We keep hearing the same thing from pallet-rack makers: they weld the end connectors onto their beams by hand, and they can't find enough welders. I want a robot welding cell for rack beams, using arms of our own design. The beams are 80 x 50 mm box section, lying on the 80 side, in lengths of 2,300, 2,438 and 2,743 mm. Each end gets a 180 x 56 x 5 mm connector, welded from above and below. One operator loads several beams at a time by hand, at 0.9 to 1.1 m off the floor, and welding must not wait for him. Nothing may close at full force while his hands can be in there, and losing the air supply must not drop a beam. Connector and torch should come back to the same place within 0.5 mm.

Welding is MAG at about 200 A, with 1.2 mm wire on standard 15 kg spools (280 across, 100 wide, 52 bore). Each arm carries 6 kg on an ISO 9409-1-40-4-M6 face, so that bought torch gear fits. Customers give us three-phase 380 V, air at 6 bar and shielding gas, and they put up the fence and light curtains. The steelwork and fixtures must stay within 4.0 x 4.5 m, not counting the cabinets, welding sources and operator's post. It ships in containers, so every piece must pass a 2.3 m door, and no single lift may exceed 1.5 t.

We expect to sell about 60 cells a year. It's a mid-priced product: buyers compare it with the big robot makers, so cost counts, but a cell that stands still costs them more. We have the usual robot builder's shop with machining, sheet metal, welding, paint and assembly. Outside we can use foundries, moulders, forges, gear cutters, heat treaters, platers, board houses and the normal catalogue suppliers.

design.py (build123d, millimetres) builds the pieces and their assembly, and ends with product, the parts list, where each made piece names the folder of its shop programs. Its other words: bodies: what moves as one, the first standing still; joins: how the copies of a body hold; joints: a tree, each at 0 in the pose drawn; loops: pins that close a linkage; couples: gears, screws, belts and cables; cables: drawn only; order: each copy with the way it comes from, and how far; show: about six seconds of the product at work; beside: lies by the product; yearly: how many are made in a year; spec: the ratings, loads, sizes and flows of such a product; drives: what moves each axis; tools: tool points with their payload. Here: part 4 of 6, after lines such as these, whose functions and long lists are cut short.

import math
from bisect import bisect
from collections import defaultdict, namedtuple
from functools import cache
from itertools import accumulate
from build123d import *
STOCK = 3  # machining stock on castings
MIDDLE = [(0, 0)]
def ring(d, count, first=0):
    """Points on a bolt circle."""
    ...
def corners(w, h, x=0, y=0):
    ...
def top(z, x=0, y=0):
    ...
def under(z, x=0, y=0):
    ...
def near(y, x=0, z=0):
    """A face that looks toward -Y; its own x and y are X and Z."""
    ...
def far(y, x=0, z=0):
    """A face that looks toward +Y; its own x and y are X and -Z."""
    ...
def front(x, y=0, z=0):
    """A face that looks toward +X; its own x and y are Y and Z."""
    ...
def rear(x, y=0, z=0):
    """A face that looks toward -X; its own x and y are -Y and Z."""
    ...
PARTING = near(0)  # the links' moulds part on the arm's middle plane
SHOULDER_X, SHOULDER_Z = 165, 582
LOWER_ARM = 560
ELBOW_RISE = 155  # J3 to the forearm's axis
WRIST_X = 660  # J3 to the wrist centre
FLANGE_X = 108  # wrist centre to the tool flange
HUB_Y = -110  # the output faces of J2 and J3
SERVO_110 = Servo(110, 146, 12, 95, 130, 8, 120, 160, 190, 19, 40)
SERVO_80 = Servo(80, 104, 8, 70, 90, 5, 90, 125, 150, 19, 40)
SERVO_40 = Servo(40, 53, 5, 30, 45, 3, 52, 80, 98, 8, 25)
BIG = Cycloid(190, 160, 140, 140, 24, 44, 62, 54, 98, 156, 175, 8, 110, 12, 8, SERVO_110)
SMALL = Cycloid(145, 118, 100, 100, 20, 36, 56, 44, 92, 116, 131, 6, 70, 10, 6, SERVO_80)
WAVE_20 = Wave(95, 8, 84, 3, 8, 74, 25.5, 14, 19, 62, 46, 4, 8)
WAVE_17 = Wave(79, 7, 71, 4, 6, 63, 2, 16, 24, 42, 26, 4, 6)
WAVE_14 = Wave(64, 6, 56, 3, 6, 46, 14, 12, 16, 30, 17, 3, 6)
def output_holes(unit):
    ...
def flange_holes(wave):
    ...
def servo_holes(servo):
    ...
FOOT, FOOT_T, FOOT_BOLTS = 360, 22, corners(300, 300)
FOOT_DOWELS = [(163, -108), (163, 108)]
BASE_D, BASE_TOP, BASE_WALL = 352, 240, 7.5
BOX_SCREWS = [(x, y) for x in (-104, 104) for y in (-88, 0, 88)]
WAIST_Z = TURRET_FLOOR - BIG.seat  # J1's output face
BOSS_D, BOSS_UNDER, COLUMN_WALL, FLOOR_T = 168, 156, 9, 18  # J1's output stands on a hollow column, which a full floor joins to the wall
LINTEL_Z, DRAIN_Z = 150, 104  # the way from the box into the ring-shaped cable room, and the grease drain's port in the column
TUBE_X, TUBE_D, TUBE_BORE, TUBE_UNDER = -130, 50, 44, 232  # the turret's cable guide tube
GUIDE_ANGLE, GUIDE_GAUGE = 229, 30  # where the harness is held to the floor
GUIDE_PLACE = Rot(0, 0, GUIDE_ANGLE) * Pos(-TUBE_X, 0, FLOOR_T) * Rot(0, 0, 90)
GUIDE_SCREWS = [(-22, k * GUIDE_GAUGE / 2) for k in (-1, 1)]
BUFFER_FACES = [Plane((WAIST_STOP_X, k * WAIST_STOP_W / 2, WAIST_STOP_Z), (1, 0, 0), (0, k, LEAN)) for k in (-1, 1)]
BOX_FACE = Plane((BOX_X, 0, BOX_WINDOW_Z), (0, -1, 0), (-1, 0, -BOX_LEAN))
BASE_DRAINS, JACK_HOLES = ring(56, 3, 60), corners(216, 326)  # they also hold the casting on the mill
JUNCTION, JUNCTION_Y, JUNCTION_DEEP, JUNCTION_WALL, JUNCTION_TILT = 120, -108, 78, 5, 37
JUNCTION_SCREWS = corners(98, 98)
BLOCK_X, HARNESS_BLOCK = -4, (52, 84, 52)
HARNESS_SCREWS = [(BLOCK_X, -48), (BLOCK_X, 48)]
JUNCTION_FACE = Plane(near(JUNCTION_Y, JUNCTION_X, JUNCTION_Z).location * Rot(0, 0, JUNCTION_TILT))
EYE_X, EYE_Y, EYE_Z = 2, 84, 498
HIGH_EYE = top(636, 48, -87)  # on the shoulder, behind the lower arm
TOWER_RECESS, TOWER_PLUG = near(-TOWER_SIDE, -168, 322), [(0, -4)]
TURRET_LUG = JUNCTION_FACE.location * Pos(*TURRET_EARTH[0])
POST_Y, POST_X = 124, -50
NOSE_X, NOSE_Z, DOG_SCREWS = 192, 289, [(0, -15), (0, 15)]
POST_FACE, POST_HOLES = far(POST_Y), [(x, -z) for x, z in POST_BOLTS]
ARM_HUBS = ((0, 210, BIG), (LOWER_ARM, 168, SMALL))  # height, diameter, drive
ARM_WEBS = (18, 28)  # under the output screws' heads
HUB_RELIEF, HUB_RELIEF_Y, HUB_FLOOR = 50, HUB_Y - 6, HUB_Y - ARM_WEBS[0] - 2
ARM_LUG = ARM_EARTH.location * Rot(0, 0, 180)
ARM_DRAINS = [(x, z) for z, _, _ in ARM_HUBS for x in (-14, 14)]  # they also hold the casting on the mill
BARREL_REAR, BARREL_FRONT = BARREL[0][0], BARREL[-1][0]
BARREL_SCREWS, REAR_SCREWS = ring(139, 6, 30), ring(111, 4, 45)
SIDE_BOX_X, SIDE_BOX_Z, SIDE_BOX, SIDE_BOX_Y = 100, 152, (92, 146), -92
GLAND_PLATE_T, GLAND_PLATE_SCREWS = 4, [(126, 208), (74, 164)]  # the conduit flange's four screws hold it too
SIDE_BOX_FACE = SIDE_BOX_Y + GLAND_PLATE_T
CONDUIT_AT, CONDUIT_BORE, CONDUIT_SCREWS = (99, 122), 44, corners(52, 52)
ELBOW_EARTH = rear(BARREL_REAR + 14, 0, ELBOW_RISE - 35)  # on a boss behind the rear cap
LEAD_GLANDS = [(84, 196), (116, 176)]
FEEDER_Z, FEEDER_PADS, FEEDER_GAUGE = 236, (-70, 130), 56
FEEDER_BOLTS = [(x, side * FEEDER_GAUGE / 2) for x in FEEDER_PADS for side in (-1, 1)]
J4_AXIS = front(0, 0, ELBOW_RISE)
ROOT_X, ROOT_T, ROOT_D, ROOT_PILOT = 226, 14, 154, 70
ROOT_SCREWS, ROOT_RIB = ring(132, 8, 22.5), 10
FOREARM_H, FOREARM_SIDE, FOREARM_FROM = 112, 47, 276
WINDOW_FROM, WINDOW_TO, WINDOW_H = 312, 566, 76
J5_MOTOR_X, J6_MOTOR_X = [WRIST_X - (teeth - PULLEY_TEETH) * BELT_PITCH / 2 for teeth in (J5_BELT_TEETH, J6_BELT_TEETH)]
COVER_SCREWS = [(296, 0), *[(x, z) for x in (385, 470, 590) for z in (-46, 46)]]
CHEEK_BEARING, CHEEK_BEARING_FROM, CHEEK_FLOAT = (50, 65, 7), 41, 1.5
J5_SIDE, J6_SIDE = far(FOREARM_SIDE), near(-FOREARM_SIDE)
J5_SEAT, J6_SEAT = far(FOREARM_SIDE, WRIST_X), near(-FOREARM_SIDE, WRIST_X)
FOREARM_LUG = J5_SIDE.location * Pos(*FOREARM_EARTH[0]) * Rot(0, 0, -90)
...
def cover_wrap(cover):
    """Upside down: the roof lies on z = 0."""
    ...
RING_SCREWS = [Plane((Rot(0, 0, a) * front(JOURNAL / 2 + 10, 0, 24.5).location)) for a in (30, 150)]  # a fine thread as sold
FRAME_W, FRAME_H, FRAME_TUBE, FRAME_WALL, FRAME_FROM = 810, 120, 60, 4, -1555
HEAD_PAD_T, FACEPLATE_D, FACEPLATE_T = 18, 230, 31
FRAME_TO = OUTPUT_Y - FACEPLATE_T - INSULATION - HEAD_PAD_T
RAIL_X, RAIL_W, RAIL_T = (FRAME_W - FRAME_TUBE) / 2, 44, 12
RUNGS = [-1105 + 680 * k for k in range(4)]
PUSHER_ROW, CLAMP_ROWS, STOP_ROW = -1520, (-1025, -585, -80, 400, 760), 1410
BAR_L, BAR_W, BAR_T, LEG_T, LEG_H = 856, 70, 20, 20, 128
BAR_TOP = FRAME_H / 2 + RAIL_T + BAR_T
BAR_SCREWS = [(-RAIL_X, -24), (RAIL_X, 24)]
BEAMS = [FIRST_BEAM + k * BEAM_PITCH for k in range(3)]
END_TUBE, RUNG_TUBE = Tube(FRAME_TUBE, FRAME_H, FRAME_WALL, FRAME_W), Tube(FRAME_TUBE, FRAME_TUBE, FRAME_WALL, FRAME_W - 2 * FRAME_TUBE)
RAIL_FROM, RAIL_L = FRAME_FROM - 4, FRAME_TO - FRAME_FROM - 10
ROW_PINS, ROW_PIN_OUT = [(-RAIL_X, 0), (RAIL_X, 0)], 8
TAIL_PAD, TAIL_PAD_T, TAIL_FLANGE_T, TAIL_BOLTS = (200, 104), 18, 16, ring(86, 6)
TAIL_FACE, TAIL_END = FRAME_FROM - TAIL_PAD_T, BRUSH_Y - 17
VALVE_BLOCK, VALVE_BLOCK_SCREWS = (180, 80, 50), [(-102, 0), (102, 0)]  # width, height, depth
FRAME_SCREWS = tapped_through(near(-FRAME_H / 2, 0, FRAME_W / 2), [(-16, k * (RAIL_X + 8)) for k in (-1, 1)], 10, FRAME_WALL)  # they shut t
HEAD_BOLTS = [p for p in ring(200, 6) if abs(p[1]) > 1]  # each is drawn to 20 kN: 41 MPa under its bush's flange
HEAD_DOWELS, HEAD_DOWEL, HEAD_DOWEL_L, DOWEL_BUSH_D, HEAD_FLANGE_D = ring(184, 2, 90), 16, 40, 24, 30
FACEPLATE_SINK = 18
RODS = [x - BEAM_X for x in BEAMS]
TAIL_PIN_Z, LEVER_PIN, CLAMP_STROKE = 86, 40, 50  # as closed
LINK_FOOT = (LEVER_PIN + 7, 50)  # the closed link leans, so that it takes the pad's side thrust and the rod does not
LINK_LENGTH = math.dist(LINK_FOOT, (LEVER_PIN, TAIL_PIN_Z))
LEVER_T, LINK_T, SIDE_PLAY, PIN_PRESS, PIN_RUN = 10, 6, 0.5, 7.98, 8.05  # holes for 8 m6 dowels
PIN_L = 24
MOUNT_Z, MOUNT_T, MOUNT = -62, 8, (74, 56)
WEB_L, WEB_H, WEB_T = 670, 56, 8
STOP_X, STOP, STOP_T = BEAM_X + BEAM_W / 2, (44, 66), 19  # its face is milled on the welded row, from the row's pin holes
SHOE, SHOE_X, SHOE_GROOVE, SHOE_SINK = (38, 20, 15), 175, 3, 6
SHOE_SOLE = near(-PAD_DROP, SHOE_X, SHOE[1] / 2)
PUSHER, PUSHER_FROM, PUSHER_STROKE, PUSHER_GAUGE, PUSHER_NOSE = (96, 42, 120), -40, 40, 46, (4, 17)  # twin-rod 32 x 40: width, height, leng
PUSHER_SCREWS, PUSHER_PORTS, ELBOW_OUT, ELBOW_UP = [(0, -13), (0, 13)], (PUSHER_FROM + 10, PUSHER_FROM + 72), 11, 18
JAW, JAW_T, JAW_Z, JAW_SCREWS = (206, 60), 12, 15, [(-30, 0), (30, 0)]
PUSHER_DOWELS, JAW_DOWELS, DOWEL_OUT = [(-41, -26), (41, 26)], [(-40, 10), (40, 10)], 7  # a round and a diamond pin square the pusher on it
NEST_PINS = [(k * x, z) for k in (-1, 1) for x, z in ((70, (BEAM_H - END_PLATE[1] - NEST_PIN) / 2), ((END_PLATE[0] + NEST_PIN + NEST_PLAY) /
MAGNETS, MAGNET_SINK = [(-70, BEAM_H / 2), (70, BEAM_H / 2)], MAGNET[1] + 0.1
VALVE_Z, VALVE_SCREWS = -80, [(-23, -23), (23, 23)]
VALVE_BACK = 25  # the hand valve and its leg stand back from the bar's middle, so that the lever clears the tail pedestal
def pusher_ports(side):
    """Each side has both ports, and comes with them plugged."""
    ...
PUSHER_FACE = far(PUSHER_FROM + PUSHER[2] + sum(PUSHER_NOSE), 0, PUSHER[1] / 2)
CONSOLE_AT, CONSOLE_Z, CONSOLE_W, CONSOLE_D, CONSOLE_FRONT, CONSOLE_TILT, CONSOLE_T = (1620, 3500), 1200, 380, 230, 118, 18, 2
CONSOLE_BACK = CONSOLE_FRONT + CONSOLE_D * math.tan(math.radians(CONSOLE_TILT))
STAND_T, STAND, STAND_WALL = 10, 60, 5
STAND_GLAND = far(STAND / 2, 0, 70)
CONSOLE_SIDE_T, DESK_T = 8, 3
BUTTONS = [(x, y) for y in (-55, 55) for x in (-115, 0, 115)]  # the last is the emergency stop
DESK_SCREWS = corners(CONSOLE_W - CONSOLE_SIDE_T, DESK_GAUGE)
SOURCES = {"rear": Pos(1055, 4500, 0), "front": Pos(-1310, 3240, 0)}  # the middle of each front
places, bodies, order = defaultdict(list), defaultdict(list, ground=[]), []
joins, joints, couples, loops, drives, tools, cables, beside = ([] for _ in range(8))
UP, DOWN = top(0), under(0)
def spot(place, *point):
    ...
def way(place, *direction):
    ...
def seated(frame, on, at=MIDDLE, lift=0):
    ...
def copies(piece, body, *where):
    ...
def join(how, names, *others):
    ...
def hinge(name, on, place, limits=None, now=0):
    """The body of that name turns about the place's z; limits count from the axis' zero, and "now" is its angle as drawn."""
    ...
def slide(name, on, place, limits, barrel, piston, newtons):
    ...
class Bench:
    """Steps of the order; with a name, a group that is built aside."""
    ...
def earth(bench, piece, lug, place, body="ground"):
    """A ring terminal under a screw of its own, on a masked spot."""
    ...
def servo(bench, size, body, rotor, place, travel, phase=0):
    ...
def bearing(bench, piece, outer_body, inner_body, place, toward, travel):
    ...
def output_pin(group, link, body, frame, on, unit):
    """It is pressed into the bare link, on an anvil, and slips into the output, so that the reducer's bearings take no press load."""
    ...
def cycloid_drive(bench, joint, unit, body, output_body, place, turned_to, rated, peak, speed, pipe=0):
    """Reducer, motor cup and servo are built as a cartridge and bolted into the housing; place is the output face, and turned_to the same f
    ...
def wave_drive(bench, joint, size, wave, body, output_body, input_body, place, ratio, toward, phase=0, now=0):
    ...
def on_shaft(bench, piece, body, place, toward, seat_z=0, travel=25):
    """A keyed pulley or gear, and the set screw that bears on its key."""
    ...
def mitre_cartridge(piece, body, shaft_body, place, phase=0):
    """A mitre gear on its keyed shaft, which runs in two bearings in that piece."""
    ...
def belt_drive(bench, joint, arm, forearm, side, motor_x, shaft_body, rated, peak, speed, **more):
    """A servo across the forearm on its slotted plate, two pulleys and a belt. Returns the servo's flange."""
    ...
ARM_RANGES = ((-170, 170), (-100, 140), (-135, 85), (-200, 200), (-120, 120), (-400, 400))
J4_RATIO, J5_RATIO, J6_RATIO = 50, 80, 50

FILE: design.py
def build_arm(arm, base, pose, plug, hose, liner, spool):
    main, (j1, j2, j3, j4, j5, j6) = Bench(), [f"{arm} J{k}" for k in range(1, 7)]
    turret = base * Rot(0, 0, pose[0])
    lower = turret * Pos(SHOULDER_X, 0, SHOULDER_Z) * Rot(0, pose[1], 0)
    elbow = lower * Pos(0, 0, LOWER_ARM) * Rot(0, pose[2], 0)
    barrel = elbow * J4_AXIS.location
    forearm = elbow * Pos(0, 0, ELBOW_RISE) * Rot(pose[3], 0, 0)
    wrist = forearm * Pos(WRIST_X, 0, 0) * Rot(0, pose[4], 0)
    flange = wrist * Rot(pose[5], 0, 0) * front(0).location
    across, along = far(0).location, front(0).location
    for name, on, place, limits, now in zip((j1, j2, j3, j4, j5, j6), ("ground", j1, j2, j3, j4, j5), (base, lower * across, elbow * across, barrel, wrist * across, flange), ARM_RANGES, pose):
        hinge(name, on, place, limits, now)

    # Waist
    head, foot, panel_group = Bench(f"{arm} turret"), Bench(f"{arm} base"), Bench(f"{arm} connector plate")
    body, = head.put("Turret", j1, turret)
    lined, tube_at = Bench(f"{arm} guide tube"), turret * Pos(TUBE_X, 0, 0)
    join("glue", lined.put("Guide tube", j1, tube_at), body)
    lined.put("Tube sleeve", j1, tube_at, turret, 60)
    head.take(lined, turret * DOWN.location, 35)
    m1 = cycloid_drive(head, j1, BIG, j1, "ground", turret * Pos(0, 0, WAIST_Z), base * Pos(0, 0, WAIST_Z), 600, 1500, 170, GREASE_PIPE)
    link, = foot.put("Base", "ground", base)
    output_pin(foot, link, "ground", base, top(WAIST_Z), BIG)
    foot.screws(8, 8, "ground", base, under(BOSS_UNDER - STOCK), BASE_DRAINS, kind="Set screw", sunk=BOSS_UNDER)
    foot.fit("Union", "ground", base, under(BOSS_UNDER), travel=BOSS_UNDER + 10)
    for face in BUFFER_FACES:
        foot.fit("Buffer", "ground", base, face, travel=10)
    guide, eye = base * GUIDE_PLACE, Bench(f"{arm} cable guide")
    eye.put("Cable guide", "ground", guide * Pos(GUIDE_FROM, -GUIDE_W / 2))
    eye.fit("Guide grommet", "ground", guide, front(-GUIDE_T, 0, GUIDE_UP), travel=20)
    foot.take(eye, base, BASE_TOP)
    foot.screws(6, 16, "ground", guide, top(GUIDE_T), GUIDE_SCREWS, sunk=BASE_TOP)
    foot.take(head, base, 90)
    foot.screws(12, 55, "ground", base, under(BOSS_UNDER), output_holes(BIG))
    main.take(foot, base, 60)
    main.screws(16, 40, "ground", base, top(FOOT_T - 2), FOOT_BOLTS)
    box = base * BOX_FACE.location
    panel_group.put("Connector plate", "ground", box)
    inside = Plane((0, 0, 0), (-1, 0, 0), (0, 0, -1))
    posts = [(-x, y) for x, y in BOARD_HOLES]
    panel_group.fit("Standoff", "ground", box, inside, posts, travel=10)
    panel_group.fit("Battery board", "ground", box, inside, [(-BOARD_AT[0], BOARD_AT[1])], STANDOFF, 10)
    panel_group.screws(3, 6, "ground", box, inside, posts, STANDOFF + BOARD_T)
    for kind, place in zip(("Base", "Signal"), seated(box, top(CONNECTOR_T), PLUGS)):
        panel_group.step(copies(f"{kind} socket", "ground", place) + copies(f"{kind} plug", "ground", place), place, 20)
    panel_group.screws(4, 10, "ground", box, top(CONNECTOR_T), PLUG_HOLES, 4)
    panel_group.fit("Gland", "ground", box, top(CONNECTOR_T), [BASE_GLAND], travel=15)
    panel_group.fit("Union", "ground", box, top(CONNECTOR_T), [GAS_INLET], travel=15)
    for piece, lift in (("Drain port", 0), ("Drain ring", DRAIN_PORT_H), ("Drain plug", DRAIN_PORT_H + DRAIN_RING[2])):
        panel_group.fit(piece, "ground", box, top(CONNECTOR_T), [DRAIN], lift, 15)
    earth(panel_group, "Earth lug", EARTH_LUG, box * inside.location * Pos(-EARTH_AT[0], EARTH_AT[1]))
    main.take(panel_group, box, 50)
    main.screws(5, 12, "ground", box, top(CONNECTOR_T), BOX_SCREWS, kind="Button screw")
    for on in (top(EYE_Z, EYE_X, EYE_Y), HIGH_EYE):
        main.fit("Eye bolt", j1, turret, on, travel=20)
    main.screws(6, 6, j1, turret, TOWER_RECESS.offset(-3), TOWER_PLUG, kind="Set screw")
    main.fit("Stop dog", j1, turret, front(NOSE_X, 0, NOSE_Z), travel=10)
    main.screws(12, 30, j1, turret, front(NOSE_X, 0, NOSE_Z), DOG_SCREWS, DOG_T)

    # Shoulder and elbow
    outside = turret * PARTING.location
    m2 = cycloid_drive(main, j2, BIG, j1, j2, turret * far(HUB_Y, SHOULDER_X, SHOULDER_Z).location, lower * far(HUB_Y).location, 600, 1500, 170)
    group = Bench(f"{arm} lower arm")
    link, = group.put("Lower arm", j2, lower)
    for z, _, unit in ARM_HUBS:
        output_pin(group, link, j2, lower, far(HUB_Y, 0, z), unit)
    main.take(group, outside, 30)
    main.screws(12, 40, j2, lower, near(HUB_Y - ARM_WEBS[0]), output_holes(BIG))
    head = Bench(f"{arm} elbow")
    head.put("Elbow", j3, elbow)
    m3 = cycloid_drive(head, j3, SMALL, j3, j2, elbow * far(HUB_Y).location, lower * far(HUB_Y, 0, LOWER_ARM).location, 230, 600, 200)
    main.take(head, turret * across, 30)
    main.screws(10, 45, j2, lower, near(HUB_Y - ARM_WEBS[1], 0, LOWER_ARM), output_holes(SMALL))
    main.screws(8, 8, j2, lower, near(HUB_FLOOR), ARM_DRAINS, kind="Set screw")
    earth(main, "Earth lug", EARTH_LUG, lower * ARM_LUG, j2)
    earth(main, "Earth lug", EARTH_LUG, turret * TURRET_LUG, j1)
    junction = turret * JUNCTION_FACE.location
    main.put("Harness block", j1, junction, outside, 30)
    main.screws(4, 10, j1, junction, top(3), HARNESS_SCREWS, sunk=HARNESS_BLOCK[2])
    head = Bench(f"{arm} junction box")
    wall, = head.put("Junction box", j1, junction)
    join("glue", head.fit("Earth bush", j1, junction, JUNCTION_BUSH, travel=10), wall)
    head.fit("Conduit flange", j1, junction, JUNCTION_MOUTH, travel=10)
    head.screws(4, 10, j1, junction, JUNCTION_MOUTH, CONDUIT_SCREWS, CONDUIT_FLANGE_T)
    head.fit("Gland", j1, junction, JUNCTION_GLAND, travel=15)
    main.take(head, outside, 60)
    main.fit("Junction lid", j1, junction, top(JUNCTION_DEEP), travel=10)
    main.screws(5, 90, j1, junction, top(JUNCTION_DEEP + LID_T), JUNCTION_SCREWS)
    main.fit("Gland plate", j3, elbow, near(SIDE_BOX_FACE), travel=10)
    main.screws(4, 12, j3, elbow, near(SIDE_BOX_Y), GLAND_PLATE_SCREWS)
    main.fit("Conduit flange", j3, elbow, near(SIDE_BOX_Y, *CONDUIT_AT), travel=10)
    main.screws(4, 16, j3, elbow, near(SIDE_BOX_Y, *CONDUIT_AT), CONDUIT_SCREWS, CONDUIT_FLANGE_T)
    main.fit("Gland", j3, elbow, near(SIDE_BOX_Y), LEAD_GLANDS, travel=15)

    # Forearm roll
    group, unit, backward = Bench(f"{j4} drive"), Bench(f"{j4} reducer"), barrel * DOWN.location
    j4_input, j4_rotor, seat_20, m4 = f"{j4} input", f"{j4} rotor", barrel * Pos(0, 0, J4_SEAT_X), barrel * J4_MOTOR_FACE.location
    case, = group.put("J4 gearcase", j3, barrel)
    wave_drive(unit, j4, 20, WAVE_20, j3, j4, j4_input, seat_20, J4_RATIO, None)
    wheel, = unit.put("J4 wheel", j4_input, barrel * Pos(0, 0, J4_GEAR_X), backward, 10)
    unit.screws(3, 12, j4_input, barrel, under(J4_GEAR_X), HOLLOW_SCREWS)
    group.take(unit, barrel, 70)
    group.screws(3, 16, j3, seat_20, top(WAVE_20.flange), flange_holes(WAVE_20))
    unit = Bench(f"{j4} motor")
    phase = 180 / J4_PINION
    stator, shaft = servo(unit, 40, j3, j4_rotor, m4, 0, -phase)
    pinion = on_shaft(unit, "J4 pinion", j4_rotor, barrel * Pos(0, J4_OFFSET, J4_GEAR_X) * Rot(0, 0, phase), barrel, -PINION_HUB / 2)
    group.take(unit, backward, 35)
    group.screws(3, 10, j3, m4, UP, servo_holes(SERVO_40), SERVO_40.flange)
    join("glue", group.put("Cable tube", j3, barrel * Pos(0, 0, J4_MOTOR_X - 2), barrel, 100), case)
    for on in J4_PLUGS:
        group.screws(6, 6, j3, barrel, on, MIDDLE, kind="Set screw")
    main.take(group, barrel, 150)
    main.screws(6, 30, j3, barrel, top(SEAM_X - GEARCASE_SINK), BARREL_SCREWS)
    couples.append({"follows": j4_rotor, "drive": j4_input, "ratio": J4_WHEEL / J4_PINION, "between": [pinion, wheel]})
    drives.append({"joint": j4, "by": [stator, shaft], "rated": 22, "peak": 56, "speed": 360, "brake": True})
    rolled = forearm * along
    group = Bench(f"{j4} hub")
    hub, = group.put("J4 hub", j4, rolled)
    join("press", group.put("Dust seal", j4, rolled * Pos(0, 0, SEAM_X), backward, 10), hub)  # stretched on
    join("press", group.put("Tube seal", j4, rolled * Pos(0, 0, TUBE_SEAL_X), backward, 15), hub)
    main.take(group, barrel, 30)
    main.screws(4, 16, j4, rolled, top(ROOT_X + 3 - HUB_SINK), output_holes(WAVE_20))
    earth(main, "Earth lug", EARTH_LUG, elbow * ELBOW_EARTH.location, j3)
    main.fit("Rear cap", j3, elbow, rear(BARREL_REAR, 0, ELBOW_RISE), travel=10)
    main.screws(4, 10, j3, elbow, rear(BARREL_REAR, 0, ELBOW_RISE), REAR_SCREWS, REAR_CAP_T)

    # Wrist
    fork, j5_input, j6_input, j6_shaft = Bench(f"{arm} forearm"), f"{j5} input", f"{j6} input", f"{j6} mitre shaft"
    j5_side, j6_side, nose = wrist * across, wrist * PARTING.location, wrist * along
    fork.put("Forearm", j4, forearm)
    earth(fork, "Earth lug", EARTH_LUG, forearm * FOREARM_LUG, j4)
    group = Bench(f"{j5} body")
    group.put("Wrist body", j5, wrist)
    group.screws(6, 6, j5, wrist, WRIST_PLUG, MIDDLE, kind="Set screw")
    fork.take(group, rolled, 100)
    seat_17 = forearm * near(FOREARM_SIDE + WAVE_17.flange, WRIST_X).location
    wave_drive(fork, j5, 17, WAVE_17, j4, j5, j5_input, seat_17, J5_RATIO, j5_side, now=-pose[4])
    fork.screws(4, 16, j4, forearm, J5_SEAT, flange_holes(WAVE_17), WAVE_17.flange)
    fork.fit("Screw M4x16", j5, wrist, near(J5_OUTPUT_Y - WRIST_WEB), output_holes(WAVE_17), travel=80)
    fork.put("Trunnion shim", j5, j6_side * Pos(0, 0, TRUNNION_FROM - SHIM_T), j6_side, 25)
    fork.put("Wave washer", j4, j6_side * Pos(0, 0, CHEEK_BEARING_FROM - CHEEK_FLOAT), j6_side, 15)
    group, trunnion, driver = mitre_cartridge("Trunnion", j5, j6_shaft, j6_side)
    _, inner = bearing(group, "Cheek bearing", j4, j5, j6_side * Pos(0, 0, CHEEK_BEARING_FROM), j5_side, 45)
    join("glue", [inner], trunnion)
    fork.take(group, j6_side, 50)
    fork.screws(4, 30, j5, j6_side, top(TRUNNION_TO), TRUNNION_SCREWS)
    hinge(j6_shaft, j5, j6_side)
    seat_14, phase = nose * Pos(0, 0, J6_FLANGE_X), 180 / MITRE_TEETH
    fork.put("Sleeve shim", j5, nose * Pos(0, 0, SLEEVE_SEAT), nose, 60)
    group, _, driven = mitre_cartridge("Input sleeve", j5, j6_input, nose, phase)
    fork.take(group, nose, 100)
    fork.screws(3, 12, j5, nose, top(TRUNNION_TO), SLEEVE_SCREWS, sunk=NOSE_END - TRUNNION_TO)
    wave_drive(fork, j6, 14, WAVE_14, j5, j6, j6_input, seat_14, J6_RATIO, nose, phase)
    fork.screws(3, 12, j5, seat_14, top(WAVE_14.flange), flange_holes(WAVE_14))
    couples.append({"follows": j6_shaft, "drive": j6_input, "ratio": -1, "between": [driver, driven]})
    tool_flange, = fork.put("Tool flange", j6, flange, flange, 20)
    fork.screws(3, 10, j6, flange, top(FLANGE_X - TOOL_RECESS_DEEP), output_holes(WAVE_14))
    m5 = belt_drive(fork, j5, arm, forearm, J5_SIDE, J5_MOTOR_X, (j5_input, seat_17 * Pos(0, 0, FOREARM_SIDE + WAVE_17.flange - BELT_Y)), 18, 43, 425)
    m6 = belt_drive(fork, j6, arm, forearm, J6_SIDE, J6_MOTOR_X, (j6_shaft, j6_side * Pos(0, 0, BELT_Y)), 5.4, 18, 629, **{"with": j5})  # J5 also turns the mitre pair, and the controller makes up for it
    main.take(fork, rolled, 30)
    main.screws(6, 25, j4, forearm, front(ROOT_X + ROOT_T), ROOT_SCREWS)
    for side in (J5_SIDE, J6_SIDE):
        main.fit("Forearm cover", j4, forearm, side, travel=35)
        main.screws(4, 16, j4, forearm, side, COVER_SCREWS, COVER_SEAT, sunk=COVER_DEEP - COVER_SEAT)

    # Torch
    face = flange * Pos(0, 0, FLANGE_X)
    group = Bench(f"{arm} sensor")
    sensor, = group.put("Collision sensor", j6, face)
    join("glue", group.put("Diamond pin 6x16", j6, face * Pos(*TOOL_DOWEL, 16 - DOWEL_OUT) * Rot(180, 0, 90), face * DOWN.location, 12), sensor)
    main.take(group, face, 15)
    main.screws(6, 25, j6, face, top(SENSOR_L - SENSOR_SINK), TOOL_BOLTS)
    crank = face * Plane((0, 0, 0), (0, 0, 1), (-1, 0, 0)).location
    torch = crank * TORCH
    axis = torch * Plane((0, 0, 0), (0, 0, -1), (1, 0, 0)).location
    group, flat = Bench(f"{arm} torch holder"), crank * Pos(0, 0, -HOLDER_T / 2)
    holder, = group.put("Torch holder", j6, flat)
    for cut, second in zip(HOLDER_CUTS[1::2], ("Diamond pin 4x12", "Dowel 4x12")):
        for piece, at in zip(("Dowel 4x12", second), cut.at):
            join("press", group.fit(piece, j6, flat, cut.on, [at], -6, 10), holder)
    main.take(group, face, 15)
    main.screws(6, 25, j6, face, top(SENSOR_L + HOLDER_FOOT), HOLDER_SCREWS)
    group = Bench(f"{arm} torch clamp")
    clamp, = group.put("Torch clamp", j6, axis * Pos(0, 0, -HOLDER_T / 2))
    join("press", group.fit("Dowel 4x12", j6, axis, far(-TORCH_D / 2), lift=-9, travel=25), clamp)
    main.take(group, axis, 15)
    main.screws(6, 30, j6, axis, top(HOLDER_T / 2), [(0, y) for y in CLAMP_BOLTS])
    held = main.step([copies(piece, j6, place)[0] for piece, place in (("Torch body", axis), ("Torch nut", axis), ("Torch neck", torch), ("Torch nozzle", torch * NOZZLE.location))], axis * across, 30)
    cap, = main.put("Torch cap", j6, axis * Pos(0, 0, -HOLDER_T / 2), axis * across, 20)
    main.screws(6, 35, j6, axis, far(CAP_TOP), [(x, 0) for x in CLAMP_SCREWS])
    join("clamp", held[:1], clamp, cap)
    tools.append({"on": tool_flange, "at": spot(face, 0, 0, 0), "payload_kg": 6})

    # Feeder and spool
    main.fit("Feeder shelf", j3, elbow, top(FEEDER_Z), travel=15)
    main.screws(6, 20, j3, elbow, top(SHELF_TOP), FEEDER_BOLTS)
    frame, rolls = main.step(copies("Feeder frame", j3, elbow) + copies("Feeder rolls", j3, elbow), elbow, 20)
    join("press", [rolls], frame)  # their axles are pressed in; the rolls turn on them inside the bought unit
    main.screws(6, 20, j3, elbow, top(SHELF_TOP + 8), FEEDER_SCREWS)
    group = Bench(f"{arm} feeder guard")
    group.put("Feeder guard", j3, elbow * far(SHELF_NEAR - GUARD_T).location)
    group.fit("Gas union", j3, elbow, front(GUARD_TO, *GAS_UNION), travel=30)
    group.fit("Nut M12", j3, elbow, rear(GUARD_TO - GUARD_T, *GAS_UNION), travel=400)
    main.take(group, elbow * PARTING.location, 190)
    main.screws(5, 10, j3, elbow, near(SHELF_NEAR - GUARD_T), GUARD_SCREWS)
    main.screws(5, 10, j3, elbow, front(GUARD_TO), GUARD_FRONT_SCREWS)
    main.fit(plug, j3, elbow, front(FEEDER_OUTLET, WIRE_Y, WIRE_Z), travel=25)
    group, hub = Bench(f"{arm} spool post"), turret * far(POST_Y + POST_T, POST_X, SPOOL_Z).location
    reel = f"{arm} spool"
    post, = group.put("Spool post", j1, turret * near(POST_Y + POST_T).location)
    weld(group, "Liner arm", j1, seated(turret, LINER_FACE, lift=-POST_T), hub, post)
    group.fit("Liner fitting", j1, turret, LINER_FACE, travel=15)
    pin, barrel_of_hub = group.step(copies("Spool spindle", j1, hub) + copies("Spool hub", reel, hub), hub, 10)
    group.screws(12, 25, j1, turret, near(POST_Y), [(POST_X, SPOOL_Z)])
    main.take(group, hub, 30)
    main.screws(10, 20, j1, turret, POST_FACE, POST_HOLES, POST_T)
    if spool:
        main.step([copies(piece, reel, hub * Pos(0, 0, SPOOL_FROM))[0] for piece in ("Spool", "Wire coil")], hub, 130)
    main.put("Spool nut", reel, hub, hub, 25)
    hinge(reel, j1, hub)
    joints[-1]["holds_by"] = [pin, barrel_of_hub]
    wire_arm(arm, base, turret, lower, elbow, forearm, (m1, m2, m3, m4, m5, m6), pose[0])
    wire_torch(arm, turret, elbow, forearm, face, torch, hose, liner, spool)


def weld(bench, piece, body, where, toward, *to, travel=20):
    names = bench.put(piece, body, where, toward, travel)
    join("weld", names, *to)
    return names


SOCKET_FACE = near(SOCKET_Y, SOCKET_X, PEDESTAL_TOP)
SOCKET_LUG = SOCKET_FACE.location * Pos(*SOCKET_EARTH, SOCKET_T) * Rot(0, 0, 90)


def return_lugs(station):
    """On the earth brush, pointing down: the link to the other station on the aisle's side, then the return to a source."""
    lugs = seated(station * Pos(0, BRUSH_Y, PEDESTAL_TOP + PAD_T), BRUSH_TERMINALS.on, BRUSH_TERMINALS.at)
    return [place * Rot(0, 0, 180) for place in sorted(lugs, key=lambda place: abs(place.position.X))]


def build_bed(name, station):
    """The welded bed with its pedestals."""
    group, ends, tables, inner_faces = Bench(f"{name} bed"), (station, station * Rot(0, 0, 180)), [], []
    bottom, = group.put("Bed plate", "ground", station * Pos(0, 0, BED_UNDER))
    walls = weld(group, "Bulkhead", "ground", [end * near(y + RIB_T, 0, BED_TOP).location for end in ends for y in (-DECK_L / 2, -INNER_Y - RIB_T)], station, bottom)
    deck, = weld(group, "Deck", "ground", station * under(DECK_TOP, 0, DECK_L / 2).location, station, bottom, *walls[::2], travel=90)
    weld(group, "Rib", "ground", [end * near(y + RIB_T / 2, DECK_W / 2, BED_TOP).location for end in ends for y in RIBS], station, deck)
    for end in ends:
        faces = [weld(group, piece, "ground", end * near(y, 0, DECK_TOP).location, station, deck)[0]
                 for piece, y in (("Pedestal face", PEDESTAL_T - DECK_L / 2), ("Ported face" if end is station else "Pedestal face", -INNER_Y))]
        inner_faces += faces[1:]
        sides = weld(group, "Pedestal side", "ground", [end * front(x, -PEDESTAL_Y, DECK_TOP).location for x in (-PEDESTAL_W / 2, PEDESTAL_W / 2 - PEDESTAL_T)], station, deck, *faces, travel=PEDESTAL_H + 5)
        for side, turn in zip(sides, (180, 0)):
            weld(group, "Gusset", "ground", end * Pos(0, -PEDESTAL_Y, DECK_TOP) * Rot(0, 0, turn) * near(RIB_T / 2, PEDESTAL_W / 2).location, end * Rot(0, 0, turn) * front(0).location, deck, side)
        tables += weld(group, "Table", "ground", end * Pos(0, -TABLE_Y, PEDESTAL_TOP - TABLE_T), station, *faces, *sides)
    tail_table, table = tables
    weld(group, "Bearing pad", "ground", station * Pos(0, PAD_Y, PEDESTAL_TOP), station, tail_table)
    weld(group, "Socket plate", "ground", station * SOCKET_FACE.location, station, table)
    weld(group, "Headstock", "ground", station * near(INNER_Y, 0, AXIS_Z).location, station * PARTING.location, faces[1])
    middle = station * Pos(0, (HEAD_COVER.y0 + HEAD_COVER.y1) / 2, PEDESTAL_TOP + CLEAT / 2)
    weld(group, "Cleat", "ground", [middle * Rot(0, 0, turn) * near(CLEAT_L / 2, HEAD_COVER.w / 2 - COVER_T - CLEAT / 2).location for turn in (0, 180)], station, table)
    feet(group, station, BED_UNDER, BED_FEET)
    for wall, on, at in ((tail_table, top(PEDESTAL_TOP), [*RETURN_HOLES, SERVICE_HOLE]), (bottom, under(BED_UNDER), [(x, -y) for x, y in RETURN_HOLES]),
                         (inner_faces[0], far(-INNER_Y, SERVICE_PORT[0], DECK_TOP + SERVICE_PORT[1]), MIDDLE)):
        join("glue", group.fit("Cable bush", "ground", station, on, at, travel=40), wall)
    Bench().take(group, station, 20)


def feet(bench, frame, height, at):
    nuts = seated(frame, top(height - FOOT_NUT[2]), at)
    bench.put("Nut M24", "ground", nuts, frame * DOWN.location, 10)
    bench.put("Levelling foot", "ground", seated(frame, UP, at), frame * DOWN.location, 90)


def build_cross_frame(name, middle, base):
    group, sides = Bench(f"{name} cross frame"), (middle, middle * Rot(0, 0, 180))
    height = BED_TOP + CROSS / 2
    tubes = group.put("Cross tube", "ground", [side * front(-CROSS_L / 2, CROSS_GAUGE / 2, height).location for side in sides])
    spacers = weld(group, "Spacer tube", "ground", [side * near(SPACER_TUBE.length / 2, SPACER_X, height).location for side in sides], middle, *tubes, travel=CROSS + 5)
    for side, tube in zip(sides, tubes):
        for k in (-1, 1):
            weld(group, "Nut plate", "ground", side * Pos(k * CROSS_BOLT_X, CROSS_GAUGE / 2, BED_TOP + CROSS_WALL), side * Rot(0, k * 90, 0), tube, travel=90)
            at = side * Pos(k * BRACKET_X, (CROSS_GAUGE + CROSS) / 2, BED_TOP)
            bracket, = weld(group, "Foot bracket", "ground", at * Pos(0, 0, -BRACKET_T), middle * DOWN.location, tube)
            weld(group, "Rib", "ground", [at * front(x).location for x in (4 - BRACKET[0] / 2, BRACKET[0] / 2 - 4 - RIB_T)], side * far(0).location, tube, bracket)
    floor, = weld(group, "Arm plate", "ground", base * Pos(0, 0, -ARM_SEAT) * Rot(0, 0, -90), middle, *tubes, *spacers)
    join("press", group.fit("Dowel 12x30", "ground", base, UP, FOOT_DOWELS, -15, 20), floor)
    feet(group, middle, BED_TOP - BRACKET_T, corners(2 * BRACKET_X, CROSS_GAUGE + CROSS + 2 * BRACKET_FOOT))
    Bench().take(group, middle, 120)
    Bench().screws(16, 30, "ground", middle, under(BED_UNDER), corners(2 * CROSS_BOLT_X, CROSS_GAUGE), kind="Bolt")


def clamp_pose(drawn_in):
    """The tail pin, and the angles of lever and link, with the rod drawn in so far."""
    tail = (0, TAIL_PIN_Z - drawn_in)
    span = math.dist(tail, LINK_FOOT)
    lever = math.atan2(LINK_FOOT[1] - tail[1], LINK_FOOT[0]) + math.acos((LEVER_PIN**2 + span**2 - LINK_LENGTH**2) / (2 * LEVER_PIN * span))
    pin = (LEVER_PIN * math.cos(lever), tail[1] + LEVER_PIN * math.sin(lever))
    return tail, pin, math.degrees(lever), math.degrees(math.atan2(pin[1] - LINK_FOOT[1], pin[0] - LINK_FOOT[0]))


def build_clamp(bench, name, body, at, drawn_in):
    tail, pin, lever_angle, link_angle = clamp_pose(drawn_in)
    rod_body, lever_body, link_body = f"{name} rod", f"{name} lever", f"{name} link"
    side, shoulder = at * PARTING.location, at * Pos(0, 0, MOUNT_Z)
    bench.put("Cylinder nut", body, shoulder * Pos(0, 0, MOUNT_T), at, 10)
    barrel, piston = bench.step(copies("Clamp cylinder", body, shoulder) + copies("Clamp rod", rod_body, shoulder * Pos(0, 0, -drawn_in)), at * DOWN.location, 170)
    lever, place = Bench(f"{name} padded lever"), side * Pos(*tail, -LEVER_T / 2) * Rot(0, 0, lever_angle)
    pad = place * Pos(0, 0, (LEVER_T - SHOE[1]) / 2)
    lever.put("Lever", lever_body, place)
    lever.put("Lever pad", lever_body, pad, pad * SHOE_SOLE.location, 10)
    lever.screws(5, 16, lever_body, pad, SHOE_SOLE, MIDDLE, -SHOE_SINK, sunk=SHOE_SINK)
    bench.take(lever, at, 40)
    join("press", bench.fit("Dowel 8x20", rod_body, side, UP, [tail], -10, 25), piston)
    links = [bench.put("Link", link_body, side * Pos(*LINK_FOOT, z) * Rot(0, 0, link_angle), toward, 10)[0]
             for z, toward in ((LEVER_T / 2 + SIDE_PLAY, side), (-LEVER_T / 2 - SIDE_PLAY - LINK_T, side * DOWN.location))]
    join("press", bench.fit(f"Dowel 8x{PIN_L}", link_body, side, UP, [LINK_FOOT, pin], -PIN_L / 2, 25), *links)
    slide(rod_body, body, shoulder, [drawn_in - CLAMP_STROKE, drawn_in], barrel, piston, 480)
    hinge(lever_body, rod_body, side * Pos(*tail))
    hinge(link_body, body, side * Pos(*LINK_FOOT))
    loops.append({"between": [lever_body, link_body], "at": spot(side, *pin, 0), "axis": way(side)})

def build_nest(bench, body, place, carrier):
    join("press", bench.fit("Dowel 6x20", body, place, UP, NEST_PINS, travel=15), carrier)
    join("glue", bench.fit("Pot magnet", body, place, top(JAW_T - MAGNET_SINK), MAGNETS, travel=10), carrier)


def insulated_bolts(bench, m, body, frame, on, at, washers, above=0):
    """Bushes and washers are lowered from so far above, and then pushed home."""
    for piece, lift in (("Insulating bush", 0), *[(washer, BUSH_FLANGE + k * WASHER_T) for k, washer in enumerate(washers)]):
        where = seated(frame, on, at, lift)
        if above:
            bench.put(f"{piece} M{m}", body, where, path=[way(where[0], 0, 0, 25), [0, 0, above]])
        else:
            bench.put(f"{piece} M{m}", body, where, where[0], 25)
    bench.screws(m, 50, body, frame, on, at, BUSH_FLANGE + len(washers) * WASHER_T, "Bolt")


def build_row(name, body, row, piece, outer_leg="Leg", outer_y=0):
    """A bar with its legs, as a group that is still open."""
    group = Bench(name)
    bar, = group.put(piece, body, row * front(-BAR_L / 2, 0, -BAR_T / 2).location)
    legs = [weld(group, leg, body, row * front(x, y, -BAR_T - LEG_H / 2).location, row * DOWN.location, bar)[0] for leg, x, y in (("Leg", -BAR_L / 2, 0), (outer_leg, BAR_L / 2 - LEG_T, outer_y))]
    return group, bar, legs


def bolt_row(group, body, row, bar):
    for piece, at in zip(("Dowel 8x20", "Diamond pin"), ROW_PINS):
        join("press", group.fit(piece, body, row, under(-BAR_T), [at], ROW_PIN_OUT - 20, 15), bar)
    Bench().take(group, row, 260)
    Bench().screws(10, 30, body, row, UP, BAR_SCREWS)


def pin_pair(group, body, face, at, toward, travel, holder):
    """A round pin and a diamond pin stand out of the holder's face; the second is relieved along the line between them."""
    (x0, y0), (x1, y1) = at
    along = Rot(0, 0, math.degrees(math.atan2(y1 - y0, x1 - x0)))
    for piece, (x, y) in zip(("Dowel 6x16", "Diamond pin 6x16"), at):
        join("press", group.put(piece, body, face * Pos(x, y, DOWEL_OUT - 16) * along, toward, travel), holder)


def build_fixture(name, station, outward, openings):
    main, body = Bench(), f"{name} fixture"
    axis = station * Pos(0, 0, AXIS_Z)
    toward_tail, toward_head = axis * PARTING.location, axis * far(0).location
    hinge(body, "ground", toward_head, (-180, 180))
    main.fit("Air unit", "ground", station, top(DECK_TOP, 0, AIR_UNIT_Y), travel=10)
    main.screws(6, 10, "ground", station, top(DECK_TOP + 4, 0, AIR_UNIT_Y), AIR_UNIT_SCREWS, sunk=30)
    motor = cycloid_drive(main, body, BIG, "ground", body, *[axis * far(OUTPUT_Y).location] * 2, 600, 1500, 70)
    group = Bench(f"{name} faceplate")
    faceplate, = group.put("Faceplate", body, axis * near(OUTPUT_Y).location)
    output_pin(group, faceplate, body, axis, far(OUTPUT_Y), BIG)
    main.take(group, toward_tail, 80)
    main.screws(12, 35, body, axis, near(OUTPUT_Y - FACEPLATE_T + FACEPLATE_SINK), output_holes(BIG), sunk=FACEPLATE_T + 80)
    main.fit("Head insulator", body, axis, near(OUTPUT_Y - FACEPLATE_T), travel=15)
    for piece, nut, (x, z) in zip(("Motor socket", "Encoder socket"), ("Button nut", "Encoder socket nut"), MOTOR_SOCKETS):
        main.fit(piece, "ground", station, far(SOCKET_Y, SOCKET_X, PEDESTAL_TOP), [(x, -z)])
        main.fit(nut, "ground", station, SOCKET_FACE, [(x, z)], SOCKET_T, 50)
    earth(main, "Earth lug", EARTH_LUG, station * SOCKET_LUG)

    group = Bench(f"{name} frame")
    sides = group.put("Side tube", body, [axis * near(FRAME_TO - FRAME_TUBE, x).location for x in (-RAIL_X, RAIL_X)])
    tail, head = [weld(group, piece, body, axis * front(-FRAME_W / 2, y).location, toward, *sides)[0]
                  for piece, y, toward in (("Tail tube", FRAME_FROM + FRAME_TUBE / 2, toward_tail), ("End tube", FRAME_TO - FRAME_TUBE / 2, toward_head))]
    weld(group, "Rung", body, [axis * front(-RUNG_TUBE.length / 2, y, (FRAME_H - FRAME_TUBE) / 2 - 8).location for y in RUNGS], axis, *sides, travel=80)
    for x, side in zip((-RAIL_X, RAIL_X), sides):
        weld(group, "Rail", body, axis * Plane((x, RAIL_FROM, (FRAME_H + RAIL_T) / 2), (-1, 0, 0), (0, 1, 0)).location, axis, side)
    weld(group, "Tail pad", body, axis * near(FRAME_FROM).location, toward_tail, tail)
    pad, = weld(group, "Head pad", body, axis * far(FRAME_TO).location, toward_head, head)
    join("glue", group.fit("Dowel bush", body, axis, near(FRAME_TO), HEAD_DOWELS, travel=25), pad)
    group.screws(10, 12, body, axis * front(-FRAME_W / 2, FRAME_FROM + FRAME_TUBE / 2).location, FRAME_SCREWS.on, FRAME_SCREWS.at)
    group.fit("Tail shaft", body, axis, near(TAIL_FACE), travel=10)
    group.screws(10, 30, body, axis, near(TAIL_FACE - TAIL_FLANGE_T), TAIL_BOLTS)
    manifold = axis * Pos(0, FRAME_FROM + FRAME_TUBE, 0)
    group.put("Valve block", body, manifold, toward_head, 10)
    group.screws(6, 16, body, manifold, far(8), VALVE_BLOCK_SCREWS, sunk=VALVE_BLOCK[2])
    block_at = station * Pos(0, TAIL_Y, AXIS_Z - BLOCK_H)
    ring_at = axis * near(TAIL_Y).location
    group.step(copies("Pillow block", "ground", block_at) + copies("Pillow block ring", body, ring_at), toward_tail, 120)
    for on in RING_SCREWS:
        group.screws(10, 10, body, ring_at, on, MIDDLE, kind="Set screw")
    main.fit("Block insulator", "ground", block_at, top(-INSULATION), travel=10)
    main.take(group, None, 0, path=[[0, -8, 0], [0, 0, 250]])
    join("press", main.fit("Pull dowel", body, axis, near(FRAME_TO), HEAD_DOWELS, travel=HEAD_DOWEL_L + 5), faceplate)
    for bolts, above in ((HEAD_BOLTS[:2], 60), (HEAD_BOLTS[2:], 0)):
        insulated_bolts(main, 12, body, axis, near(FRAME_TO), bolts, ("Washer", "Spring washer"), above)
    insulated_bolts(main, 16, "ground", block_at, top(BLOCK_FOOT), BLOCK_HOLES, ("Washer",))
    main.put("Earth brush", "ground", station * Pos(0, BRUSH_Y, PEDESTAL_TOP + PAD_T), toward_tail, 40)
    main.screws(8, 25, "ground", station, top(PEDESTAL_TOP + PAD_T + BRUSH_FOOT, 0, PAD_Y), BRUSH_SCREWS)
    for place in return_lugs(station):
        earth(main, "Welding lug", WELDING_LUG, place)
    for end, cover, inner, outer in (("Tail", TAIL_COVER, TAIL_COVER.y1, TAIL_COVER.y0 + COVER_T), ("Head", HEAD_COVER, HEAD_COVER.y0 + COVER_T, HEAD_COVER.y1)):
        group, low = Bench(f"{name} {end.lower()} cover"), PEDESTAL_TOP + COVER_LIFT
        place = station * under(low + cover.high, 0, cover.y1).location
        wrap, = group.put(f"{end} cover wrap", "ground", place)
        for piece, y in ((f"{end} cover arch", inner), (f"{end} cover end", outer)):
            weld(group, piece, "ground", station * near(y, 0, low).location, place, wrap, travel=cover.high)
        main.take(group, station, 270)
        for hole in cover_wrap(cover).holes:
            main.screws(6, 12, "ground", place, hole.on, hole.at, kind="Button screw")

    def row_at(y):
        return axis * Pos(0, y, BAR_TOP) * Rot(0, 0, 0 if outward > 0 else 180)

    row = row_at(STOP_ROW)
    group, bar, _ = build_row(f"{name} stop row", body, row, "Stop bar")
    nests = [axis * near(STOP_ROW - BAR_W / 2, outward * x, BAR_TOP).location for x in BEAMS]
    for place, stop in zip(nests, weld(group, "End stop", body, nests, toward_tail, bar)):
        build_nest(group, body, place, stop)
    bolt_row(group, body, row, bar)
    for k, (y, drawn_in) in enumerate(zip(CLAMP_ROWS, openings), 1):
        row = row_at(y)
        group, bar, legs = build_row(f"{name} row {k}", body, row, "Clamp bar")
        web, = weld(group, "Web", body, row * near(WEB_T / 2 - outward * (MOUNT[1] + WEB_T) / 2, 0, -BAR_T - WEB_H / 2).location, row * DOWN.location, bar)
        for x, carrier in zip(RODS, (legs[0], web, web)):
            weld(group, "Cylinder mount", body, row * Pos(x, 0, MOUNT_Z), row * DOWN.location, carrier, travel=100)
        weld(group, "Lug", body, [row * near(LEVER_T / 2, x).location for x in RODS], row, bar)
        weld(group, "Side stop", body, [row * rear(x + STOP_X + STOP_T).location for x in RODS], row, bar)
        for n, x in enumerate(RODS):
            build_clamp(group, f"{name} clamp {k}{'abc'[n]}", body, row * Pos(x, 0, 0), drawn_in[n])
        bolt_row(group, body, row, bar)
    row = row_at(PUSHER_ROW)
    group, bar, legs = build_row(f"{name} pusher row", body, row, "Pusher bar", "Valve leg", outward * VALVE_BACK)
    for n, x in enumerate(BEAMS):
        at, pusher = axis * Pos(outward * x, PUSHER_ROW, BAR_TOP), f"{name} pusher {n + 1}"
        pin_pair(group, body, at, PUSHER_DOWELS, at, 12, bar)
        barrel, piston = group.step(copies("Pusher body", body, at) + copies("Pusher slide", pusher, at), at, 60)
        group.screws(6, 50, body, at, top(PUSHER[1] - 7), PUSHER_SCREWS)
        ports = pusher_ports(outward)
        group.fit("Port elbow", body, at, ports.on, ports.at, travel=10)
        nest = at * Plane((0, PUSHER_FACE.origin.Y, 0), (-1, 0, 0), (0, 1, 0)).location
        jaw, = group.put("Jaw", pusher, nest, toward_head, 10)
        pin_pair(group, pusher, at * PUSHER_FACE.location * Rot(0, 180, 0), JAW_DOWELS, toward_head, 22, jaw)
        group.screws(6, 16, pusher, at, PUSHER_FACE, JAW_SCREWS, JAW_T - 7)
        build_nest(group, pusher, nest, jaw)
        slide(pusher, body, at * PUSHER_FACE.location, [0, PUSHER_STROKE], barrel, piston, 960)
    valve, lever = row * front(BAR_L / 2, outward * VALVE_BACK, VALVE_Z).location, f"{name} hand valve"
    pair = group.step(copies("Hand valve", body, valve) + copies("Valve lever", lever, valve), valve, 10)
    group.screws(6, 45, body, valve, top(26), VALVE_SCREWS)
    hinge(lever, body, valve, (-45, 45))
    joints[-1]["holds_by"] = pair
    bolt_row(group, body, row, bar)
    wire_fixture(name, station, outward, motor, valve, manifold)


def build_console():
    group, floor = Bench("button post"), Pos(*CONSOLE_AT, 0)
    start = len(bodies["ground"])
    foot, = group.put("Stand plate", "ground", floor)
    tube, = weld(group, "Stand tube", "ground", floor * Pos(0, 0, STAND_T), floor, foot)
    level = floor * Pos(0, 0, CONSOLE_Z)
    box, = weld(group, "Console box", "ground", level * Pos(CONSOLE_W / 2, 0, 0) * Rot(0, 0, 90), floor, tube)
    weld(group, "Console side", "ground", [level * front(x).location for x in (-CONSOLE_W / 2, CONSOLE_W / 2 - CONSOLE_SIDE_T)], floor, box, travel=200)
    group.fit("Gland", "ground", floor * Pos(0, 0, STAND_T), STAND_GLAND, travel=15)
    beside.extend(bodies["ground"][start:])  # the post and the welding sources stand free on the floor
    desk, place = Bench("desk"), level * Pos(0, 0, (CONSOLE_FRONT + CONSOLE_BACK) / 2) * Rot(CONSOLE_TILT, 0, 0)
    desk.put("Desk", "ground", place)
    for piece, at in (("Green button", BUTTONS[:4]), ("Red button", BUTTONS[4:5]), ("Emergency stop", BUTTONS[5:])):
        desk.fit(piece, "ground", place, top(DESK_T), at)
    desk.put("Button nut", "ground", seated(place, top(-7), BUTTONS), place * DOWN.location, 50)
    group.take(desk, place, 60)
    group.screws(4, 12, "ground", place, top(DESK_T), DESK_SCREWS)
    Bench().take(group, floor, 20)
    for source in SOURCES.values():
        beside.extend(Bench().step([copies(f"Welding source {part}", "ground", source)[0] for part in ("case", "fascia", "panel")], source, 20))
    wire_console(floor, place)


# ================================================================ CABLES AND HOSES
EARTH = "#b5c41e plastic"
POWER, SIGNAL, SHEATH, WRAPPED, GAS, AIR = "orange rubber", "green rubber", "black rubber", "#e4e6ee plastic", "#7f93d6 plastic", "white plastic"
WELDING_LEAD = 14  # 50 mm2
# Screened robot leads with thin-wall ETFE cores: 4 x 1.5 + 2 x 0.5 mm2 for the large servos, 6 x 0.5 mm2 for the 100 W ones, three pairs of 0.14 mm2 for an encoder; earth leads are 2.5 mm2
MOTOR_LEAD, WRIST_LEAD, ENCODER_LEAD, EARTH_LEAD = 8, 6, 5, 3
LOOP_TOP, LOOP_BEND = 176, 320  # the harness in the base: its upper leg's height, and where its U starts with the waist at zero
Station = namedtuple("Station", "body at heading")


def route(body, frame, *points):
    """Where a cable passes in one link: (x, y, z), and its heading after that where this matters."""
    return [Station(body, Vector(spot(frame, *p[:3])), Vector(way(frame, *p[3:])).normalized() if p[3:] else None) for p in points]


def headed(stations):
    legs = [(b.at - a.at).normalized() for a, b in zip(stations, stations[1:])]
    return [s if s.heading else s._replace(heading=(before + after).normalized()) for s, before, after in zip(stations, [legs[0], *legs], [*legs, legs[-1]])]


def turned_round(stations):
    return [s._replace(heading=-s.heading) for s in stations[::-1]]


def lane(stations, side, u, v):
    """One cable's place in a bundle: u toward "side" at the first station."""
    shifted = []
    for s in headed(stations):
        side = (side - s.heading * side.dot(s.heading)).normalized()
        shifted.append(s._replace(at=s.at + side * u + s.heading.cross(side) * v))
    return shifted


def cable(d, finish, *routes):
    stations = headed([s for part in routes for s in part])
    cables.append({"d": d, "finish": finish, "through": [[s.body, [round(v, 2) for v in s.at], [round(v, 4) for v in s.heading]] for s in stations]})


def into_socket(body, motor, size, end, x, y, z):
    """A lead's last station, on the side of a servo's socket that it meets when it heads (x, y, z) in the servo's frame."""
    return route(body, motor, (*(socket_at(size, end) - Vector(0.9 * x, y, z) * (0.1 * size.side)), x, y, z))


def from_lug(place, lug, body="ground"):
    return route(body, place, (0, lug.length, lug.barrel / 2, 0, 1, 0))


def waist_loop(base, waist, u, v):
    """One lead of the harness, u outward and v upward of its middle. From the cable guide it lies round the column, turns up in a U
    and comes back to the guide tube. The U rolls on at half the waist's speed, so the length is the same over the whole range."""
    r, low, high = u - TUBE_X, FLOOR_T + GUIDE_UP + v, LOOP_TOP - v
    bend, tube = LOOP_BEND + waist / 2, 180 + waist + math.degrees((TUBE_UNDER - LOOP_TOP) / r)

    def at(angle, z, onward):
        return route("ground", base * Rot(0, 0, angle), (r, 0, z, 0, onward, 1 - abs(onward)))

    def leg(start, end, z, onward):
        return [s for k in range(4) for s in at(start + (end - start) * k / 3, z, onward)]

    return leg(GUIDE_ANGLE, bend, low, 1) + at(bend + math.degrees((high - low) / 2 / r), (low + high) / 2, 0) + leg(bend, tube, high, -1)


def wire_arm(arm, base, turret, lower, elbow, forearm, motors, waist):
    """Mostly inside the links; the conduit, the welding lead and the feeder's leads also run outside"""
    (j1, j2, j3, j4), (m1, m2, m3, m4, m5, m6) = [f"{arm} J{k}" for k in range(1, 5)], motors
    box, junction, across = base * BOX_FACE.location, turret * JUNCTION_FACE.location, Vector(way(turret, 0, 1, 0))

    # From the connector plate round the base and through the guide tube to the harness block
    for d, finish, (x, y), inside, (u, v), crest, row in ((WELDING_LEAD, SHEATH, BASE_GLAND, -CONNECTOR_T, (7, 7), (-52, -63, 362), 7), (18, POWER, PLUGS[0], 8, (-7.5, 0), (-57, -52, 350), -26),
                                                          (14, SIGNAL, PLUGS[1], 8, (7, -7), (-50, -57, 378), -9), (6, GAS, GAS_INLET, 2, (-2.5, 11.5), (-46, -67, 374), 18)):
        cable(d, finish, route("ground", box, (x, y, -inside, 0, 0, -1)), waist_loop(base, waist, u, v),
              route(j1, turret, (TUBE_X - u, v, TUBE_UNDER, 0, 0, 1), (TUBE_X - u, v, TUBE_TOP, 0, 0, 1), crest), route(j1, junction, (BLOCK_X, row, 0, 0.4, -0.2, 1)))
    cable(6, GAS, route("ground", base, (0, 0, BOSS_UNDER - 12, 0, 0, -1), (-36, 0, DRAIN_Z, -1, 0, 0), (-BOSS_D / 2, 0, DRAIN_Z, -1, 0, 0), (-170, -62, DRAIN_Z + 20)),
          route("ground", box, (*DRAIN, -2, 0, 0, 1)))  # J1's spent grease
    x, y = EARTH_AT
    cable(EARTH_LEAD, EARTH, from_lug(box * Pos(x, y) * Rot(0, 180, 0), EARTH_LUG), route("ground", box, (x - 4, y + 40, -18), (PLUGS[0][0] + 12, y + 44, -34), (PLUGS[0][0], PLUGS[0][1] - 16, -8, 0, 0, 1)))
    x, y = BOARD_AT
    cable(3, "red rubber", route("ground", box, (x + BOARD_PLUG[0], y + BOARD_PLUG[1], -STANDOFF - BOARD_T, 0, 0, -1), (0, y + 52, -44, 1, 0, 0), (PLUGS[1][0], PLUGS[1][1] + 20, -8, 0, 0, 1)))

    # J1 and J2
    for d, finish, end, row in ((MOTOR_LEAD, POWER, SERVO_110.stator, 16), (ENCODER_LEAD, SIGNAL, SERVO_110.encoder, 28)):
        z = socket_at(SERVO_110, end).Z
        cable(d, finish, route(j1, junction, (BLOCK_X - 8, row, 0, 0, 0, -1), (BLOCK_X - 18, row + 4, -32)), route(j1, m1, (-36, -66, 0.5 * z + 50), (-62, -44, z - 4)), into_socket(j1, m1, SERVO_110, end, 0, 1, 0))
        cable(d, finish, route(j1, junction, (BLOCK_X + 9, row, 0, 0.6, 0, -1)), route(j1, turret, (66, -66, 380 + row), (112, -20, 408 + row), (104 + row, 22, 478), (104 + row, 56, 508)),
              route(j1, m2, (-60, 50, z - 8)), into_socket(j1, m2, SERVO_110, end, 0, -1, 0))

    # The conduit through the lower arm; the welding lead is tied beside it, in free air
    mouth, gland = junction * JUNCTION_MOUTH.location, junction * JUNCTION_GLAND.location
    from_block = BLOCK_X + (HARNESS_BLOCK[0] - JUNCTION) / 2
    conduit = (route(j1, mouth, (0, 0, 0, 0, 0, 1), (0, 0, CONDUIT_COLLAR, 0, 0, 1)) + route(j1, turret, (178, -195, 460)) +
               route(j2, lower, (-10, -224, -53), (10, -197, 36), (8, -155, 110), (8, -148, 280), (8, -155, 452), (-7, -191, 537), (15, -214, 620)) +
               route(j3, elbow, (71, -184, 111), (CONDUIT_AT[0], SIDE_BOX_Y - CONDUIT_COLLAR, CONDUIT_AT[1], 0, 1, 0), (CONDUIT_AT[0], SIDE_BOX_Y, CONDUIT_AT[1], 0, 1, 0)))
    cable(CONDUIT_D, SHEATH, conduit)
    # The feeder's leads lie close along the barrel, inside the plane in which the lower arm swings
    wrapped = route(j3, elbow, (16, -160, 121), (-34, -88, 136), (-116, -84, 82), (-205, -84, 64), (-262, -72, 128), (-228, -50, 216), (-160, -10, 272), (FEEDER_INLET + 8, 9, 285, 1, 0, 0))
    cable(WELDING_LEAD, SHEATH, route(j1, gland, (0, 0, from_block, 0, 0, 1), (0, 0, 24, 0, 0, 1)), route(j1, turret, (136, -195, 491)),
          route(j2, lower, (-36, -212, -23), (-22, -188, 42), (-21, -155, 110), (-21, -148, 280), (-21, -155, 452), (-33, -179, 541), (-21, -210, 619)), wrapped)
    cable(WELDING_LEAD + 2, WRAPPED, wrapped)
    lanes = iter([*ring(24, 10), *ring(5, 2)])

    def lead(d, finish, *rest):
        inside = lane(route(j1, mouth, (0, 0, from_block, 0, 0, 1)) + conduit + route(j3, elbow, (CONDUIT_AT[0], SIDE_BOX_Y + 12, CONDUIT_AT[1], 0, 1, 0)), across, *next(lanes))
        cable(d, finish, inside, *rest)

    for finish, (x, z), sag, end in zip((GAS, WRAPPED), LEAD_GLANDS, (0, 7), ((FEEDER_INLET + 8, 9, 330), FEEDER_PLUG)):
        lead(6, finish, route(j3, elbow, ((x + CONDUIT_AT[0]) / 2, SIDE_BOX_Y + 12 + (z - CONDUIT_AT[1]) / 2, (z + CONDUIT_AT[1]) / 2), (x, SIDE_BOX_Y + 12, z, 0, -1, 0), (x, SIDE_BOX_Y - 24, z, 0, -1, 0),
                              (x - 40, -160, z - 4), (-26, -88 - sag, 172), (-114, -82 - sag, 102), (-205, -84 - sag, 79), (-246, -72 - sag, 132), (-240, -50 - sag, 226),
                              (-160, (end[1] - 30) / 2, end[2] - 12), (*end, 1, 0, 0)))

    def through_j4(y, z):
        return route(j3, elbow, (CONDUIT_AT[0] - 12 + y, -44, 130 + z), (92 + y, -14 + y, ELBOW_RISE - 8 + z), (J4_MOTOR_X - 12, y, ELBOW_RISE + z, 1, 0, 0), (ROOT_X + 10, y, ELBOW_RISE + z, 1, 0, 0))

    in_tube = iter(ring(10.4, 5, 36))
    for k, (finish, large, small) in enumerate(((POWER, MOTOR_LEAD, WRIST_LEAD), (SIGNAL, ENCODER_LEAD, ENCODER_LEAD))):
        end = (SERVO_80.stator, SERVO_80.encoder)[k]
        lead(large, finish, route(j3, elbow, (76, -44, 124 + 7 * k), (24, -24, 118 + 6 * k), (-18 - 8 * k, -14, 84), (-28 - 8 * k, 10, 58 - 4 * k)), route(j3, m3, (-48 - 6 * k, -34, socket_at(SERVO_80, end).Z - 8)),
             into_socket(j3, m3, SERVO_80, end, 0, 1, 0))
        end = (SERVO_40.stator, SERVO_40.encoder)[k]
        lead(small, finish, route(j3, elbow, (CONDUIT_AT[0] - 4 - 24 * k, -46, 134), (J4_MOTOR_X - socket_at(SERVO_40, end).Z, -26, 164)), into_socket(j3, m4, SERVO_40, end, 0, -1, 0))
        for motor, motor_x in ((m5, J5_MOTOR_X), (m6, J6_MOTOR_X)):
            y, z = next(in_tube)
            plug, = route(j4, motor, (*socket_at(SERVO_40, end),))
            _, plug_y, plug_z = (forearm.inverse() * Pos(plug.at)).position
            lead(small, finish, through_j4(y, z), route(j4, forearm, (WINDOW_FROM + 20, 0.3 * plug_y + y, 0.6 * plug_z), (motor_x - 60, 0.6 * plug_y + math.copysign(14, plug_y), 1.3 * plug_z), (motor_x - 4, plug_y, plug_z, 1, 0, 0)))

    # From the harness block's earth bar, a lead of its own to each casting
    lead(EARTH_LEAD, EARTH, route(j3, elbow, (70, -40, 136), (0, -16, 146), (-100, 0, 158), (BARREL_REAR + 20, 0, ELBOW_RISE + 2)), turned_round(from_lug(elbow * ELBOW_EARTH.location, EARTH_LUG, j3)))
    lead(EARTH_LEAD, EARTH, through_j4(*next(in_tube)), route(j4, forearm, (WINDOW_FROM - 6, 12, 10), (WINDOW_FROM + 24, 33, 20, 0, 1, 0)), turned_round(from_lug(forearm * FOREARM_LUG, EARTH_LUG, j4)))
    cable(EARTH_LEAD, EARTH, from_lug(turret * TURRET_LUG, EARTH_LUG, j1), route(j1, junction, (-46, 18, 12), (BLOCK_X - HARNESS_BLOCK[0] / 2, 30, 22, 1, 0, 0)))
    cable(EARTH_LEAD, EARTH, route(j1, junction * JUNCTION_BUSH.location, (0, 0, from_block, 0, 0, 1), (0, 0, 20, 0, 0, 1)), route(j1, turret, (128, -186, 488)),
          route(j2, lower, (-30, -200, -24), (-16, -170, 20), (0, -140, 46)), turned_round(from_lug(lower * ARM_LUG, EARTH_LUG, j2)))


# The torch hose's slack, in the forearm's coordinates; the wire liner's, in the turret's
FRONT_HOSE, REAR_HOSE = [(452, 84, 84), (534, 98, -65), (606, 98, -103), (690, 98, -60)], [(452, 76, 156), (567, 104, -8), (666, 102, -30), (746, 84, 53)]
FRONT_LINER = "#1b2fc0 plastic", [(-639, 50, 903), (-672, 60, 690), (-632, 66, 548), (-521, 72, 503), (-358, 80, 568), (-156, 134, 683), (99, 187, 655)]
REAR_LINER = "light grey plastic", [(-520, 90, 1016), (-402, 140, 944), (-242, 152, 885), (-60, 160, 777)]
